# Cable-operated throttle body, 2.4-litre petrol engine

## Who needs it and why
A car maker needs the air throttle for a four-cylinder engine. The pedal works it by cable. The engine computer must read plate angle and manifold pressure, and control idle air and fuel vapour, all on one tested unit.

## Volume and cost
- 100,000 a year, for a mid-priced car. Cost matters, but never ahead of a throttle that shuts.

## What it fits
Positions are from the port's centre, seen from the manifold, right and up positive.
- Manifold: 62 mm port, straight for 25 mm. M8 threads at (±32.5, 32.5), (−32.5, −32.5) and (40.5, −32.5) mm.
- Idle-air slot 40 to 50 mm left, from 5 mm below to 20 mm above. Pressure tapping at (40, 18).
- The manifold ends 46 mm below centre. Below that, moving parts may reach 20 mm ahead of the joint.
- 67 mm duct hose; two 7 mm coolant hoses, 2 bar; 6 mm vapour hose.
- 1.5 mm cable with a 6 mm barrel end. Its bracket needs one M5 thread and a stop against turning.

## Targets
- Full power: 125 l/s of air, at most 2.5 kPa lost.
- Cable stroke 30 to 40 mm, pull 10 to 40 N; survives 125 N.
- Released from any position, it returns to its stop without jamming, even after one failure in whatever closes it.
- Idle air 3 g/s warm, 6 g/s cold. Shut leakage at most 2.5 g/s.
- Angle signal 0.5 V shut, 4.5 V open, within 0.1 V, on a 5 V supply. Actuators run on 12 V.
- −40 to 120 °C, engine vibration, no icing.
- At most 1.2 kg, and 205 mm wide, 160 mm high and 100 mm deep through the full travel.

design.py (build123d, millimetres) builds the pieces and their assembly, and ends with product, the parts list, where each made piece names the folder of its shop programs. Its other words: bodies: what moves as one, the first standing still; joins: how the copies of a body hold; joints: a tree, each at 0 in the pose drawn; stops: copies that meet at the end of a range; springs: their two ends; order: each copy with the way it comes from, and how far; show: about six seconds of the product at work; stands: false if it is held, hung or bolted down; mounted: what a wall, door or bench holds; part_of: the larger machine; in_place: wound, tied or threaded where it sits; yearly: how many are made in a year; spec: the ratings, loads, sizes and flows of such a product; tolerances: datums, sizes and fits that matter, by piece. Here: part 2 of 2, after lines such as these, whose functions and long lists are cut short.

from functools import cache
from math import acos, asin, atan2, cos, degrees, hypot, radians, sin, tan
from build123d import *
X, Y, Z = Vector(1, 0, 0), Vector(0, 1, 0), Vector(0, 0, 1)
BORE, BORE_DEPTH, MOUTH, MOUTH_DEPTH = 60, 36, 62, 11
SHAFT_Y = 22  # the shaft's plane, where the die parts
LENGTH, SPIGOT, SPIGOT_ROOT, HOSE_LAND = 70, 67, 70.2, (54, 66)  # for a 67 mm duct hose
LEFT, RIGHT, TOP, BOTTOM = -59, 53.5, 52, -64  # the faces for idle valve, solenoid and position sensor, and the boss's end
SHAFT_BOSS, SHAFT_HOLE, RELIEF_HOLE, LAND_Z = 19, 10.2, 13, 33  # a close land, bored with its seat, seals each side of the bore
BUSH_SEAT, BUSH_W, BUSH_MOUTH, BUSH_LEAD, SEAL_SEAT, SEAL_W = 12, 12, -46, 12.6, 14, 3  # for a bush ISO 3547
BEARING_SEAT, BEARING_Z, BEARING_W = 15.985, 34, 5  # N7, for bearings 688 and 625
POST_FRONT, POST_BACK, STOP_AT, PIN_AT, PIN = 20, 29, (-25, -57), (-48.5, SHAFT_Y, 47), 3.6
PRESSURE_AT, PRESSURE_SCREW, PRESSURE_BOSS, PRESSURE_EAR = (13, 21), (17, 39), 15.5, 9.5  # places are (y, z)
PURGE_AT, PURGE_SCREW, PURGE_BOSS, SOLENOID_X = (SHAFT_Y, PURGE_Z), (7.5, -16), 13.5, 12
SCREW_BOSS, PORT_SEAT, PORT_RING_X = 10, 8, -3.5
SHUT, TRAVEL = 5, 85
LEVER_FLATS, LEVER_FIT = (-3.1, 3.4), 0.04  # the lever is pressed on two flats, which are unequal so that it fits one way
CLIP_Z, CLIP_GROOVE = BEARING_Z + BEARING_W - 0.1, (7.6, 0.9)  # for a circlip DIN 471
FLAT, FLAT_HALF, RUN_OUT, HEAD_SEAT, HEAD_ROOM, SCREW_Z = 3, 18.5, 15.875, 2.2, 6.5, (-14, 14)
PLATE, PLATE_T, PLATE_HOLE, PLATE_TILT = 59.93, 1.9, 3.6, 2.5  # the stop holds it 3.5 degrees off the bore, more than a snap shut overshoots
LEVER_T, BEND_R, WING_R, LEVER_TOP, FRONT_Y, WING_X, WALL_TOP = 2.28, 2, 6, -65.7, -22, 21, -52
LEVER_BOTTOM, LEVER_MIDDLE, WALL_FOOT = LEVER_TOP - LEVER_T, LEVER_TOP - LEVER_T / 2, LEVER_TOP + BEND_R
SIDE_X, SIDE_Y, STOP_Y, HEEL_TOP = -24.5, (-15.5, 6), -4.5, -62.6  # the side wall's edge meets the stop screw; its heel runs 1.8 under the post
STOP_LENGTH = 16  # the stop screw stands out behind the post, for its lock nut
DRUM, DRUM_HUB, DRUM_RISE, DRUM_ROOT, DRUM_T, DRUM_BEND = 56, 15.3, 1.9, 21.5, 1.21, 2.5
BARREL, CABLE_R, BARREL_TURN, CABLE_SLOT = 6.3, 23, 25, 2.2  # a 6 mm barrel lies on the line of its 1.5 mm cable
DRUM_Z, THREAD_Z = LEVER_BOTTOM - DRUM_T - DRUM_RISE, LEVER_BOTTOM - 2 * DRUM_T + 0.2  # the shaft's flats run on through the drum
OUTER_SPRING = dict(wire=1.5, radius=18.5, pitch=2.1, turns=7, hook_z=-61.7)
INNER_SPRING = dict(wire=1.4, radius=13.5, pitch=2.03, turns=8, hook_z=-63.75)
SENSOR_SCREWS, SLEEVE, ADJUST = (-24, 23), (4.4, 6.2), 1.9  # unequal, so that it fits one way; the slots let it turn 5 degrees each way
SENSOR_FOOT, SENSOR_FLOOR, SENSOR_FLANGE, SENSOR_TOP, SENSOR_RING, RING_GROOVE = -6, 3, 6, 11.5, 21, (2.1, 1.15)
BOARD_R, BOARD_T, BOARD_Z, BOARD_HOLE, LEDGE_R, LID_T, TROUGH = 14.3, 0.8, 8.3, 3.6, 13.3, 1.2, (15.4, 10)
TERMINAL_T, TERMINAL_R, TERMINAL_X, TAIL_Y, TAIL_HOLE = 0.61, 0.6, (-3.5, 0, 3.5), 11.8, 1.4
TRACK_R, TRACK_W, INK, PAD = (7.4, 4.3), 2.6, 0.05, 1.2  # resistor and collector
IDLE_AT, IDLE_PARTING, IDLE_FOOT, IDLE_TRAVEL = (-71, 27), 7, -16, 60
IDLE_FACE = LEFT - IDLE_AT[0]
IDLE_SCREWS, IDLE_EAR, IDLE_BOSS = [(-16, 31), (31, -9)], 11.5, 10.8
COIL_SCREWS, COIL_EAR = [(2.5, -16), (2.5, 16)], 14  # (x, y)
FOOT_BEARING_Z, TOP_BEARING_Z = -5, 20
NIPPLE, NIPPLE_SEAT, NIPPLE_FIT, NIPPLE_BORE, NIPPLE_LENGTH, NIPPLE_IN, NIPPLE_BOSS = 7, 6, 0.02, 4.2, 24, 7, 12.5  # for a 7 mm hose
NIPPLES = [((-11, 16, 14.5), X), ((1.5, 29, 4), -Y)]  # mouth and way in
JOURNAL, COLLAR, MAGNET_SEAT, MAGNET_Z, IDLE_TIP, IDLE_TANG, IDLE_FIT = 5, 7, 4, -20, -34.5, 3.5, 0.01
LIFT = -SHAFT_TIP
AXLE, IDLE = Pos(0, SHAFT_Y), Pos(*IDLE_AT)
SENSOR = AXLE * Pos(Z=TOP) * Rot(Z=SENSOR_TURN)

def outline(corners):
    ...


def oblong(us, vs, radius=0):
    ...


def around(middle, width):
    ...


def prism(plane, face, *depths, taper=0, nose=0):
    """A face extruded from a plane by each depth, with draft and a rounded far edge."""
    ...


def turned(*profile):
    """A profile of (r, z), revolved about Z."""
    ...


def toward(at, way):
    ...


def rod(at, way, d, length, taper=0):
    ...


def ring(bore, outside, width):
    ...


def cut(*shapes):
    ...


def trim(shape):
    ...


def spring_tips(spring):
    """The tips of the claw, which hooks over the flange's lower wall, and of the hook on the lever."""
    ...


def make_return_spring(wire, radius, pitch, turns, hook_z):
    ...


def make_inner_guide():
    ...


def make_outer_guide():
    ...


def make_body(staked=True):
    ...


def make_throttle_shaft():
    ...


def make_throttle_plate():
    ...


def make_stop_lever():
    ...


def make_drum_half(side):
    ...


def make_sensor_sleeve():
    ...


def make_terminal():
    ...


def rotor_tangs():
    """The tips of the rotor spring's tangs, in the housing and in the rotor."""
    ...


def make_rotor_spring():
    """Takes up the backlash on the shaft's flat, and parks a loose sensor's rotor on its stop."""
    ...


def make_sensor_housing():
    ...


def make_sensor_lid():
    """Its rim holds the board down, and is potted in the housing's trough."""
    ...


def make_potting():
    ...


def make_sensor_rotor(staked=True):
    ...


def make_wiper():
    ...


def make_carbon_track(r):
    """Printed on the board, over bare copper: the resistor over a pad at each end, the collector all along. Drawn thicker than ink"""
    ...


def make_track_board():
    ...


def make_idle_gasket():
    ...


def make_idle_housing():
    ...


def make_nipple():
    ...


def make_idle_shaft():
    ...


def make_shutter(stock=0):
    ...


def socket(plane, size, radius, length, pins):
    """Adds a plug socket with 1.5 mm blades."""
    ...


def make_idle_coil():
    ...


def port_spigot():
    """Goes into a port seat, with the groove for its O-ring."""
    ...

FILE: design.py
def make_pressure_sensor():
    y, z = (screw - port for screw, port in zip(PRESSURE_SCREW, PRESSURE_AT))
    with BuildPart() as sensor:
        add(port_spigot())
        add(prism(Plane.YZ, oblong((-7.5, 9), (-8.5, 7), 4), 4))  # neck
        add(prism(Plane.YZ.offset(3.5), oblong((-9, 13), (-9.5, 8.5), 2), 5, nose=0.5))  # case
        add(prism(Plane.YZ.offset(8.5), oblong((-7.5, 12), (-8.3, 8), 2), 4.2, nose=0.8))  # lid
        ear = [(0, z + 5, 0.5), (0, z - 5.5, 0.5), (4, z - 5.5), (4, 7), (PRESSURE_EAR, 7), (PRESSURE_EAR, z + 1), (7.5, z + 5, 1)]
        add(prism(Plane.XZ.offset(-y), outline(ear), 6, -6, nose=0.4))
        add(prism(Plane.XZ.offset(6), outline([(9, 7.5), (12.7, 7.5), (7, z + 3), (2, z + 3), (2, z + 1), (7, z - 4)]), -4.5))  # rib
        add([prism(Plane.XY.offset(-8), oblong(around(x, 1), (-7, 9)), -2) for x in (4.5, 9.5)])  # ribs under the case and its lid
        cut(rod((0, y, z), X, 4.5, PRESSURE_EAR))
        socket(Plane((6.5, 9, -2), Z, Y), (16, 11), 3, 20, (-3.5, 0, 3.5))
    return sensor.part


def make_solenoid():
    with BuildPart() as valve:
        add([port_spigot(), rod((0, 0, 0), X, PORT_SEAT, SOLENOID_X)])
        add(Pos(SOLENOID_X, 0) * turned((0, 6.3), (5, 6.3, 1.2), (5, -3), (6.5, -3, 0.6), (6.5, -6), (9, -6), (9, -31), (0, -31)))  # valve and coil
        add(prism(Plane.XY.offset(-5), oblong((1.6, 21), around(0, 19), 2), -2))
        add(toward((SOLENOID_X, 0, 1), Y) * turned((1.75, 3), (3, 3), (3, 19), (3.6, 20), (2.8, 24), (1.75, 24)))  # vapour inlet
    return valve.part


def make_solenoid_yoke():
    y, z = (screw - port for screw, port in zip(PURGE_SCREW, PURGE_AT))
    with BuildPart() as yoke:
        add(prism(Plane.YZ, outline([(7, -4.4), (-7, -4.4), (-7, -8), (y - 5.5, -8, 5), (y - 5.5, z - 6, 4), (-9, z - 10, 3), (-9, -36), (7, -36)]), 1.5))
        add([Pos(SOLENOID_X, 0, -29.5) * ring(18, 19.4, 10), prism(Plane.YZ.offset(1), oblong(around(0, 6), (-29.5, -19.5)), 1.8)])  # band
        add([prism(Plane.XY.offset(level), oblong((0, 22.5), around(0, 16.2), 2), t) for level, t in ((-5, 0.6), (-36, 1))])  # end plates
        with Locations([(x, v, -3.7) for x, v in ((1.5, -7), (6, -7), (20.5, -7), (20.5, 7))]):  # crimped lugs
            Cone(0.8, 1.2, 2.4)
        cut(rod((0, y, z), X, 5.5, 2), rod((SOLENOID_X, 0, -5), Z, 13.2, 1))
    return yoke.part


def make_solenoid_plug():
    with BuildPart() as plug:
        add(prism(Plane.XY.offset(-29.5), oblong(around(SOLENOID_X + 0.3, 20), around(0, 21), 7), -5.5, nose=0.6))
        cut(rod((SOLENOID_X, 0, -31), Z, 18, 2))
        add(prism(Plane.XY.offset(-31), oblong((5, 15), (8.2, 12)), -7))
        socket(Plane((10, 8.5, -39.7), X, Y), (15, 6.5), 3, 18, (-2.5, 2.5))
        add([prism(Plane.XZ.offset(-11), oblong(around(x, 4), (-44.3, -42.5)), -12) for x in (6.5, 12.5)])  # keys for the plug
    return plug.part


# Standard parts
def make_pan_screw(m, length):
    d, h = {3: (5.6, 2.4), 4: (8, 3.1), 5: (9.5, 3.7)}[m]
    with BuildPart() as screw:
        add(turned((0, -length), (m / 2, -length), (m / 2, 0), (d / 2, 0), (d / 2, h, 0.55 * h), (0, h)))
        for turn in 0, 90:
            cut(Rot(Z=turn) * prism(Plane.XZ, outline([(-0.3 * d, h), (0, 0.2 * h), (0.3 * d, h)]), m / 8, -m / 8))
    return screw.part


def make_stop_screw():
    with BuildPart() as screw:
        add(turned((0, 0), (2, 0), (2, 0.5 - STOP_LENGTH), (1.55, -STOP_LENGTH), (0, -STOP_LENGTH)))
        with BuildSketch():
            RegularPolygon(1, 6, major_radius=False)
        extrude(amount=-2.5, mode=Mode.SUBTRACT)
    return screw.part

def make_nut(m):
    flats, h = {4: (7, 3.2), 6: (10, 5.2)}[m]
    with BuildPart() as nut:
        with BuildSketch():
            RegularPolygon(flats / 2, 6, major_radius=False)
        extrude(amount=h)
        trim(turned((m / 2, 0), (flats / 2, 0), (0.6 * flats, m / 10), (0.6 * flats, h - m / 10), (flats / 2, h), (m / 2, h)))
    return nut.part


def make_circlip():
    with BuildPart() as clip:
        with BuildSketch():
            with Locations((0, 0.3)):
                Circle(5)
            with Locations((-2, -5.1), (2, -5.1)):
                Circle(1.4)
                Circle(0.6, mode=Mode.SUBTRACT)
            Circle(CLIP_GROOVE[0] / 2, mode=Mode.SUBTRACT)
            cut(oblong(around(0, 1), (-9, 0)))
        extrude(amount=0.8)
    return clip.part


def make_lip_seal():
    """Fitted with its open side outward, so that the engine's vacuum draws the lip on to the shaft."""
    return turned((SEAL_SEAT / 2, 0), (SEAL_SEAT / 2, SEAL_W), (6.3, SEAL_W), (6.3, 0.8), (5.7, 0.8), (5.4, 2.6), (4.8, 2.2), (5.3, 0))


def make_o_ring(bore, cord=1.5):
    with BuildPart() as o_ring:
        Torus((bore + cord) / 2, cord / 2)
    return o_ring.part

if __name__ == "__main__":
    home, flip = Pos(Z=LIFT), Rot(Y=180)
    axle, sensor, idle = home * AXLE, home * SENSOR, home * IDLE
    throttle, rotor = axle * Rot(Z=SHUT), axle * Pos(Z=TOP) * Rot(Z=SHUT)
    drum = axle * Pos(Z=DRUM_Z) * Rot(Z=BARREL_TURN)
    pressure, purge = home * Pos(RIGHT, *PRESSURE_AT), home * Pos(RIGHT, *PURGE_AT)
    washer = ring(5.3, 10, 1)
    assembly = Compound(children=[
        home * make_body(),  # Body-1
        axle * Pos(Z=-LAND_Z) * flip * ring(10, BUSH_SEAT, BUSH_W),  # Bush-1
        axle * Pos(Z=BOTTOM + SEAL_W) * flip * make_lip_seal(),  # Lip seal-1
        # The ball bearings are sealed on both sides, and drawn as plain rings
        axle * Pos(Z=BEARING_Z) * ring(8, 10.6, BEARING_W),  # Shaft inner ring-1
        axle * Pos(Z=BEARING_Z) * ring(10.7, 16, BEARING_W),  # Shaft outer ring-1
        throttle * make_throttle_shaft(),  # Throttle shaft-1
        throttle * Rot(X=90) * make_throttle_plate(),  # Throttle plate-1
        *[throttle * toward((0, -HEAD_SEAT, z), -Y) * make_pan_screw(3, 8) for z in SCREW_Z],  # Plate screw, thread lock
        throttle * Pos(Z=BEARING_Z + BEARING_W) * make_circlip(),  # Circlip-1
        axle * make_stop_lever(),  # Stop lever-1
        drum * make_drum_half(1),  # Drum half-1
        drum * make_drum_half(-1),  # Slotted drum half-1
        axle * Pos(Z=LEVER_BOTTOM - 2 * DRUM_T) * flip * ring(6.4, 12, 1.6),  # Drum washer-1
        axle * Pos(Z=LEVER_BOTTOM - 2 * DRUM_T - 1.6) * flip * make_nut(6),  # Drum nut, thread lock-1
        axle * Pos(Z=LEVER_TOP) * make_inner_guide(),  # Inner guide-1
        axle * Pos(Z=INNER_SPRING["hook_z"] + INNER_SPRING["wire"] / 2 + 0.05) * make_outer_guide(),  # Outer guide-1
        axle * make_return_spring(**INNER_SPRING),  # Inner spring-1
        axle * make_return_spring(**OUTER_SPRING),  # Outer spring-1
        axle * toward((STOP_AT[0], STOP_Y + STOP_LENGTH, STOP_AT[1]), Y) * make_stop_screw(),  # Stop screw, thread lock-1
        home * toward((STOP_AT[0], POST_BACK, STOP_AT[1]), Y) * make_nut(4),  # Lock nut-1
        sensor * make_sensor_housing(),  # Sensor housing-1
        *[sensor * Pos(x, 0) * make_terminal() for x in TERMINAL_X],  # Terminal
        *[sensor * Pos(x, 0) * make_sensor_sleeve() for x in SENSOR_SCREWS],  # Sensor sleeve
        sensor * make_rotor_spring(),  # Rotor spring-1
        rotor * make_sensor_rotor(),  # Sensor rotor-1
        rotor * make_wiper(),  # Wiper-1
        sensor * Pos(Z=BOARD_Z + BOARD_T) * flip * make_track_board(),  # Track board-1
        sensor * Pos(Z=BOARD_Z) * make_carbon_track(TRACK_R[0]),  # Carbon track-1
        sensor * Pos(Z=BOARD_Z) * make_carbon_track(TRACK_R[1]),  # Collector track-1
        sensor * make_sensor_lid(),  # Sensor lid-1
        sensor * make_potting(),  # Lid potting-1
        sensor * Pos(Z=RING_GROOVE[1] / 2) * make_o_ring(SENSOR_RING),  # Sensor O-ring-1
        *[sensor * Pos(x, 0, SENSOR_FLOOR) * make_pan_screw(4, 10) for x in SENSOR_SCREWS],  # Sensor screw
        idle * make_idle_housing(),  # Idle housing-1
        idle * make_idle_gasket(),  # Idle gasket-1
        *[idle * toward(at, -way) * Pos(Z=-NIPPLE_IN) * make_nipple() for at, way in NIPPLES],  # Nipple
        idle * make_idle_shaft(),  # Idle shaft-1
        idle * make_shutter(),  # Shutter-1
        idle * Pos(Z=TOP_BEARING_Z) * ring(JOURNAL, 6.9, BEARING_W),  # Top inner ring-1
        idle * Pos(Z=TOP_BEARING_Z) * ring(7, 11, BEARING_W),  # Top outer ring-1
        idle * Pos(Z=FOOT_BEARING_Z - BEARING_W) * ring(JOURNAL, 8.5, BEARING_W),  # Foot inner ring-1
        idle * Pos(Z=FOOT_BEARING_Z - BEARING_W) * ring(8.6, 16, BEARING_W),  # Foot outer ring-1
        idle * Pos(Z=MAGNET_Z) * flip * ring(MAGNET_SEAT + 0.05, 10, 10),  # Magnet-1
        idle * make_idle_coil(),  # Idle coil-1
        idle * Pos(Z=IDLE_FOOT + 2.55) * make_o_ring(13),  # Coil O-ring-1
        *[idle * Pos(*at, IDLE_FOOT - COIL_EAR) * flip * make_pan_screw(4, 20) for at in COIL_SCREWS],  # Coil screw
        *[idle * toward((IDLE_FACE - IDLE_EAR, *at), -X) * washer for at in IDLE_SCREWS],  # Washer
        *[idle * toward((IDLE_FACE - IDLE_EAR - 1, *at), -X) * make_pan_screw(5, 20) for at in IDLE_SCREWS],  # Idle screw
        pressure * make_pressure_sensor(),  # Pressure sensor-1
        home * toward((RIGHT + PRESSURE_EAR, *PRESSURE_SCREW), X) * make_pan_screw(4, 16),  # Pressure sensor screw-1
        purge * make_solenoid(),  # Purge solenoid-1
        purge * make_solenoid_yoke(),  # Solenoid yoke-1
        purge * make_solenoid_plug(),  # Solenoid plug-1
        home * toward((RIGHT + 1.5, *PURGE_SCREW), X) * washer,  # Washer-3
        home * toward((RIGHT + 2.5, *PURGE_SCREW), X) * make_pan_screw(5, 10),  # Solenoid screw-1
        *[unit * toward((PORT_RING_X, 0, 0), X) * make_o_ring(5.5) for unit in (pressure, purge)],  # Port O-ring
    ])


def made(folder, material, finish, **more):
    return dict(folder=folder, material=material, finish=finish, **more)


def bought(name, material, finish, grams, **more):
    return dict(bought=name, material=material, finish=finish, grams=grams, **more)


def put(*copies, way=Z, travel=40):
    return {"put": copies, "from": way, "travel": travel}


def group(name, *steps):
    return {"group": name, "steps": steps}


def spring_ends(copy, place, tips):
    return {"copy": copy, **{end: [body, (Pos(Z=LIFT) * place * Pos(tip)).position] for end, body, tip in zip(("from", "to"), ("frame", "throttle"), tips)}}


def hooked_on(copy):
    """A return spring goes up behind the flange, and turns forward until its claw is over the wall."""
    return {**put(copy, way=-Z, travel=50), "turn": {"at": CENTRE, "axis": Z, "angle": -30}}


CENTRE, INTAKE = Vector(0, SHAFT_Y, LIFT), (BORE / 4, LENGTH - 2, LIFT)
COOLANT_IN, COOLANT_OUT = (Vector(*IDLE_AT, LIFT) + at - way * (NIPPLE_LENGTH - NIPPLE_IN - 2) for at, way in NIPPLES)
# The engine shakes, so all screws go in with thread lock, not only those that are named so
PLATE_SCREWS, DRUM_NUT, STOP_SCREW = ["Plate screw, thread lock-1", "Plate screw, thread lock-2"], "Drum nut, thread lock-1", "Stop screw, thread lock-1"
DRUM_STACK = ["Stop lever-1", "Drum half-1", "Slotted drum half-1"]
SHAFT_BEARING, TRACKS = ["Shaft inner ring-1", "Shaft outer ring-1"], ["Carbon track-1", "Collector track-1"]
HNBR = "rubber NBR"  # the hydrogenated grade, which bears coolant and fuel vapour from -40 to 150 C
SOLENOID = "purge solenoid valve 12 V 5 W, normally closed, two-pin socket"
product = {
    "name": "Throttle body", "yearly": 100000, "part_of": "petrol engine of a car", "stands": False, "mounted": ["Body-1"],
    "pieces": {
        "Body": made("body", "aluminium A380", "aluminium", set=True),
        "Throttle shaft": made("throttle_shaft", "stainless steel 303", "#55554e steel"),
        "Throttle plate": made("throttle_plate", "brass C260", "brass"),
        "Stop lever": made("stop_lever", "structural steel S355", "zinc steel"),  # the cold-forming grade S355MC (EN 10149-2), for its tight bends
        "Drum half": made("drum_half", "structural steel S355", "zinc steel"),  # both halves in HC340LA (EN 10268), the cold-rolled grade of like strength
        "Slotted drum half": made("slotted_drum_half", "structural steel S355", "zinc steel"),
        "Inner spring": made("inner_spring", "stainless spring steel 301", "stainless steel", flexible=True),
        "Outer spring": made("outer_spring", "stainless spring steel 301", "stainless steel", flexible=True),
        "Inner guide": made("inner_guide", "PA6-GF30", "black plastic"),
        "Outer guide": made("outer_guide", "PA6-GF30", "black plastic"),
        "Sensor housing": made("sensor_housing", "PBT-GF30", "#2c2c2c plastic"),
        "Sensor lid": made("sensor_lid", "PBT-GF30", "#2c2c2c plastic"),
        "Sensor rotor": made("sensor_rotor", "PBT-GF30", "black plastic", set=True),
        "Rotor spring": made("rotor_spring", "stainless spring steel 301", "stainless steel", flexible=True),
        "Wiper": made("wiper", "phosphor bronze", "gold", flexible=True),
        "Terminal": made("terminal", "brass C260", "tin"),
        "Track board": made("track_board", "FR4", "green"),
        "Idle housing": made("idle_housing", "aluminium A380", "aluminium"),
        "Idle gasket": made("idle_gasket", HNBR, "black rubber"),
        "Idle shaft": made("idle_shaft", "stainless steel 304", "stainless steel"),
        "Shutter": made("shutter", "sintered stainless steel", "stainless steel"),
        "Nipple": made("nipple", "cold-heading steel C10C", "#d8cf98 zinc steel"),  # yellow passivated
        "Idle coil": bought("rotary solenoid stator 12 V 10 W, self-centring, with driver and three-pin socket", "PBT-GF30", "#1e2224 plastic", 95),
        "Pressure sensor": bought("manifold pressure sensor 5 V, 10 to 115 kPa, three-pin socket", "PBT-GF30", "black plastic", 18),
        "Purge solenoid": bought(SOLENOID, "PBT-GF30", "black plastic", 35),
        "Solenoid yoke": bought(SOLENOID, "steel", "zinc steel", 15),
        "Solenoid plug": bought(SOLENOID, "PBT-GF30", "#39454a plastic", 5),
        "Carbon track": bought("carbon resistor ink, screen printed and cured, 5 kohm from pad to pad", "carbon", "black", 0.01),
        "Collector track": bought("carbon contact ink, screen printed and cured", "carbon", "black", 0.01),
        "Lid potting": bought("epoxy potting compound, -40 to 150 C", "epoxy", "#2c2c2c plastic", 0.2),
        "Magnet": bought("ferrite ring magnet 10 x 4 x 10, magnetised across", "ferrite", "dark grey", 3),
        "Bush": bought("wrapped bush ISO 3547 10x12x12, PTFE lined", "bronze", "bronze", 3),
        "Lip seal": bought("shaft seal 10x14x3 HNBR", HNBR, "black rubber", 0.5),
        "Sensor sleeve": bought("oval compression limiter for M4, slot 4.4 x 8.2, 3 long", "brass", "brass", 0.6),
        "Circlip": bought("circlip DIN 471 8x0.8", "spring steel", "blackened steel", 0.2, flexible=True),
        **{name: {"bought": size} for name, size in {
            "Plate screw, thread lock": "ISO7045 M3x8", "Sensor screw": "ISO7045 M4x10", "Pressure sensor screw": "ISO7045 M4x16",
            "Coil screw": "ISO7045 M4x20", "Solenoid screw": "ISO7045 M5x10", "Idle screw": "ISO7045 M5x20",
            "Stop screw, thread lock": f"ISO4026 M4x{STOP_LENGTH}", "Lock nut": "ISO4032 M4", "Drum nut, thread lock": "ISO4032 M6", "Washer": "ISO7089 M5",
            "Drum washer": "ISO7089 M6",
            "Shaft inner ring": "BEARING 688", "Shaft outer ring": "BEARING 688",
            "Top inner ring": "BEARING 685", "Top outer ring": "BEARING 685", "Foot inner ring": "BEARING 625", "Foot outer ring": "BEARING 625"}.items()},
        **{f"{name} O-ring": {"bought": f"ORING {bore}x1.5", "material": HNBR} for name, bore in (("Sensor", 21), ("Coil", 13), ("Port", 5.5))},
    },
    "bodies": {
        "frame": ["Body-1"],  # the outer guide floats, and may turn
        "throttle": ["Throttle shaft-1", "Throttle plate-1", *PLATE_SCREWS, "Shaft inner ring-1", "Circlip-1", *DRUM_STACK, "Drum washer-1", DRUM_NUT, "Inner guide-1",
                     "Sensor rotor-1", "Wiper-1"],
        "shutter": ["Idle shaft-1", "Shutter-1", "Top inner ring-1", "Foot inner ring-1", "Magnet-1"],
    },
    "joins": [
        *[[copy, "Body-1", "press"] for copy in ("Bush-1", "Lip seal-1", "Shaft outer ring-1")],
        ["Body-1", "Shaft outer ring-1", "stake"], ["Shaft inner ring-1", "Throttle shaft-1", "press"],  # this bearing locates the shaft both ways
        *[[copy, "Throttle shaft-1", "press"] for copy in DRUM_STACK],  # up to the shoulders of its flats, with the shaft's top end on an anvil; the nut keeps it there
        # The nipples are also sealed with retaining compound
        *[[copy, "Idle housing-1", "press"] for copy in ("Nipple-1", "Nipple-2", "Top outer ring-1", "Foot outer ring-1")],
        ["Foot inner ring-1", "Idle shaft-1", "press"],
        ["Shutter-1", "Idle shaft-1", "press"], ["Magnet-1", "Idle shaft-1", "glue"],  # up to their shoulders, in a jig that holds the tang
        *[[f"Terminal-{n}", other, how] for other, how in (("Sensor housing-1", "overmould"), ("Track board-1", "solder")) for n in (1, 2, 3)],
        *[[f"Sensor sleeve-{n}", "Sensor housing-1", "overmould"] for n in (1, 2)],
        *[[*pair, "weld"] for pair in zip(DRUM_STACK, DRUM_STACK[1:])],  # four spot welds through the hubs, in a jig that lines up the barrel holes; then one broach cuts the shaft's hole
        *[["Lid potting-1", other, "glue"] for other in ("Sensor lid-1", "Sensor housing-1")],
        *[[track, "Track board-1", "glue"] for track in TRACKS],  # the cured ink's own bond
        ["Sensor rotor-1", "Wiper-1", "stake"],
    ],
    "joints": [
        {"name": "throttle", "type": "hinge", "on": "frame", "moves": "throttle", "at": CENTRE, "axis": Z, "range": [0, TRAVEL]},
        {"name": "idle", "type": "hinge", "on": "frame", "moves": "shutter", "at": (*IDLE_AT, LIFT), "axis": Z, "range": [0, IDLE_TRAVEL]},
    ],
    "stops": [
        {"joint": "throttle", "at": 0, "between": ["Stop lever-1", STOP_SCREW]},
        {"joint": "throttle", "at": TRAVEL, "between": ["Stop lever-1", "Body-1"]},
        *[{"joint": "idle", "at": end, "between": ["Idle shaft-1", "Idle coil-1"]} for end in (0, IDLE_TRAVEL)],
    ],
    "springs": [spring_ends("Inner spring-1", AXLE, spring_tips(INNER_SPRING)), spring_ends("Outer spring-1", AXLE, spring_tips(OUTER_SPRING)),
                spring_ends("Rotor spring-1", SENSOR, rotor_tangs())],
    "order": [
        put("Body-1"), put("Bush-1", way=-Z, travel=50),
        group("spindle", put("Throttle shaft-1"), put(*SHAFT_BEARING), put("Circlip-1")), put("@spindle", travel=140),
        put("Lip seal-1", way=-Z),  # over a sleeve on the shaft's end; it passes neither slit nor groove
        put(STOP_SCREW, way=Y), put("Lock nut-1", way=Y),  # set, locked and sealed once the plate is centred
        hooked_on("Outer spring-1"), group("inner coil", put("Inner spring-1"), put("Outer guide-1")), hooked_on("@inner coil"), put("Inner guide-1", way=-Z),
        group("drum", *[put(copy, way=-Z) for copy in DRUM_STACK]),
        # The lever takes both hooks, draws the springs down 14 mm to clear the post, turns by PRELOAD and is pressed on to its flats
        put("@drum", way=-Z), put("Drum washer-1", way=-Z), put(DRUM_NUT, way=-Z),
        put("Throttle plate-1", way=-Y, travel=70),  # edgewise into the slit, with the throttle held fully open
        put(*PLATE_SCREWS, way=-Y.rotate(Axis.Z, SHUT)),
        group("position sensor", group("rotor", put("Sensor rotor-1"), put("Wiper-1")), group("board", put("Track board-1"), put(*TRACKS, way=-Z)),
              put("Terminal-1", "Terminal-2", "Terminal-3", "Sensor sleeve-1", "Sensor sleeve-2"), put("Sensor housing-1"), put("Rotor spring-1"),
              put("@rotor"),  # turned to wind its spring before its lug drops between the stops
              put("@board"), put("Sensor lid-1"), {"put": ["Lid potting-1"], "in_place": "poured"}, put("Sensor O-ring-1", way=-Z)),
        put("@position sensor"), put("Sensor screw-1", "Sensor screw-2"),
        group("idle valve",
              group("idle rotor", put("Idle shaft-1"), put("Shutter-1"), put("Foot inner ring-1", "Foot outer ring-1", way=-Z), put("Magnet-1", way=-Z)),
              group("stator", put("Idle coil-1"), put("Coil O-ring-1")),
              put("Idle housing-1"), put("Nipple-1", way=-X), put("Nipple-2", way=Y),
              put("Top inner ring-1", "Top outer ring-1", way=-Z, travel=50), put("@idle rotor", way=-Z, travel=50),
              put("@stator", way=-Z), put("Coil screw-1", "Coil screw-2", way=-Z), put("Idle gasket-1", way=X)),
        put("@idle valve", way=-X), put("Washer-1", "Washer-2", way=-X), put("Idle screw-1", "Idle screw-2", way=-X),
        group("pressure", put("Pressure sensor-1"), put("Port O-ring-1", way=-X)),
        put("@pressure", way=X), put("Pressure sensor screw-1", way=X),
        group("purge", put("Purge solenoid-1", "Solenoid yoke-1", "Solenoid plug-1"), put("Port O-ring-2", way=-X)),
        put("@purge", way=X), put("Washer-3", way=X), put("Solenoid screw-1", way=X),
    ],
    "tolerances": {  # the flats are tight at either limit in the lever's hole, which has its broach's size
        "Throttle shaft": {"features": [{"at": (0, y, LEVER_MIDDLE), "place": 0.01} for y in LEVER_FLATS]},
        # The plate is free in its bore at one limit, and passes less than the idle air at the other
        "Body": {"features": [{"at": (BORE / 2, SHAFT_Y, 0), "size": "H7"}]},
        "Throttle plate": {"features": [{"at": (0, PLATE / 2, 0), "size": "js7"}]}},
    "spec": {
        "size": [184, 79, 144], "grams": 990, "celsius": [-40, 120], "use": "vehicle",
        "volts": 12,  # the two sensors take 5 V from the engine's computer
        "loads": [{"joint": "throttle", "newton_metres": 3},
                  {"on": "Drum half-1", "newtons": 125, "way": X, "at": CENTRE + (0, -CABLE_R, DRUM_Z)},  # the cable
                  {"in": "Idle housing-1", "bar": 2}],
        "flows": [  # shut, plate and shutter still pass about 1.6 g/s through their gaps, under two thirds of the idle air
            {"of": "air", "bar": 0.8, "in": INTAKE, "out": (BORE / 4, 2, LIFT), "open": {"throttle": TRAVEL}, "shut": {"throttle": 0}, "bore": 20},
            {"of": "air", "bar": 0.8, "in": INTAKE, "out": (-45, 2, LIFT + 8), "open": {"idle": IDLE_TRAVEL}, "shut": {"idle": 0}, "bore": 2},
            {"of": "coolant", "bar": 2, "in": COOLANT_IN, "out": COOLANT_OUT, "bore": 4}]},
    "show": [{"move": {"idle": IDLE_TRAVEL}, "seconds": 0.5}, {"move": {"throttle": 35}, "seconds": 1.1}, {"move": {"throttle": 10}, "seconds": 0.6},
             {"move": {"throttle": TRAVEL, "idle": 0}, "seconds": 2.3}, {"move": {"throttle": 0}, "seconds": 1.5}],
}
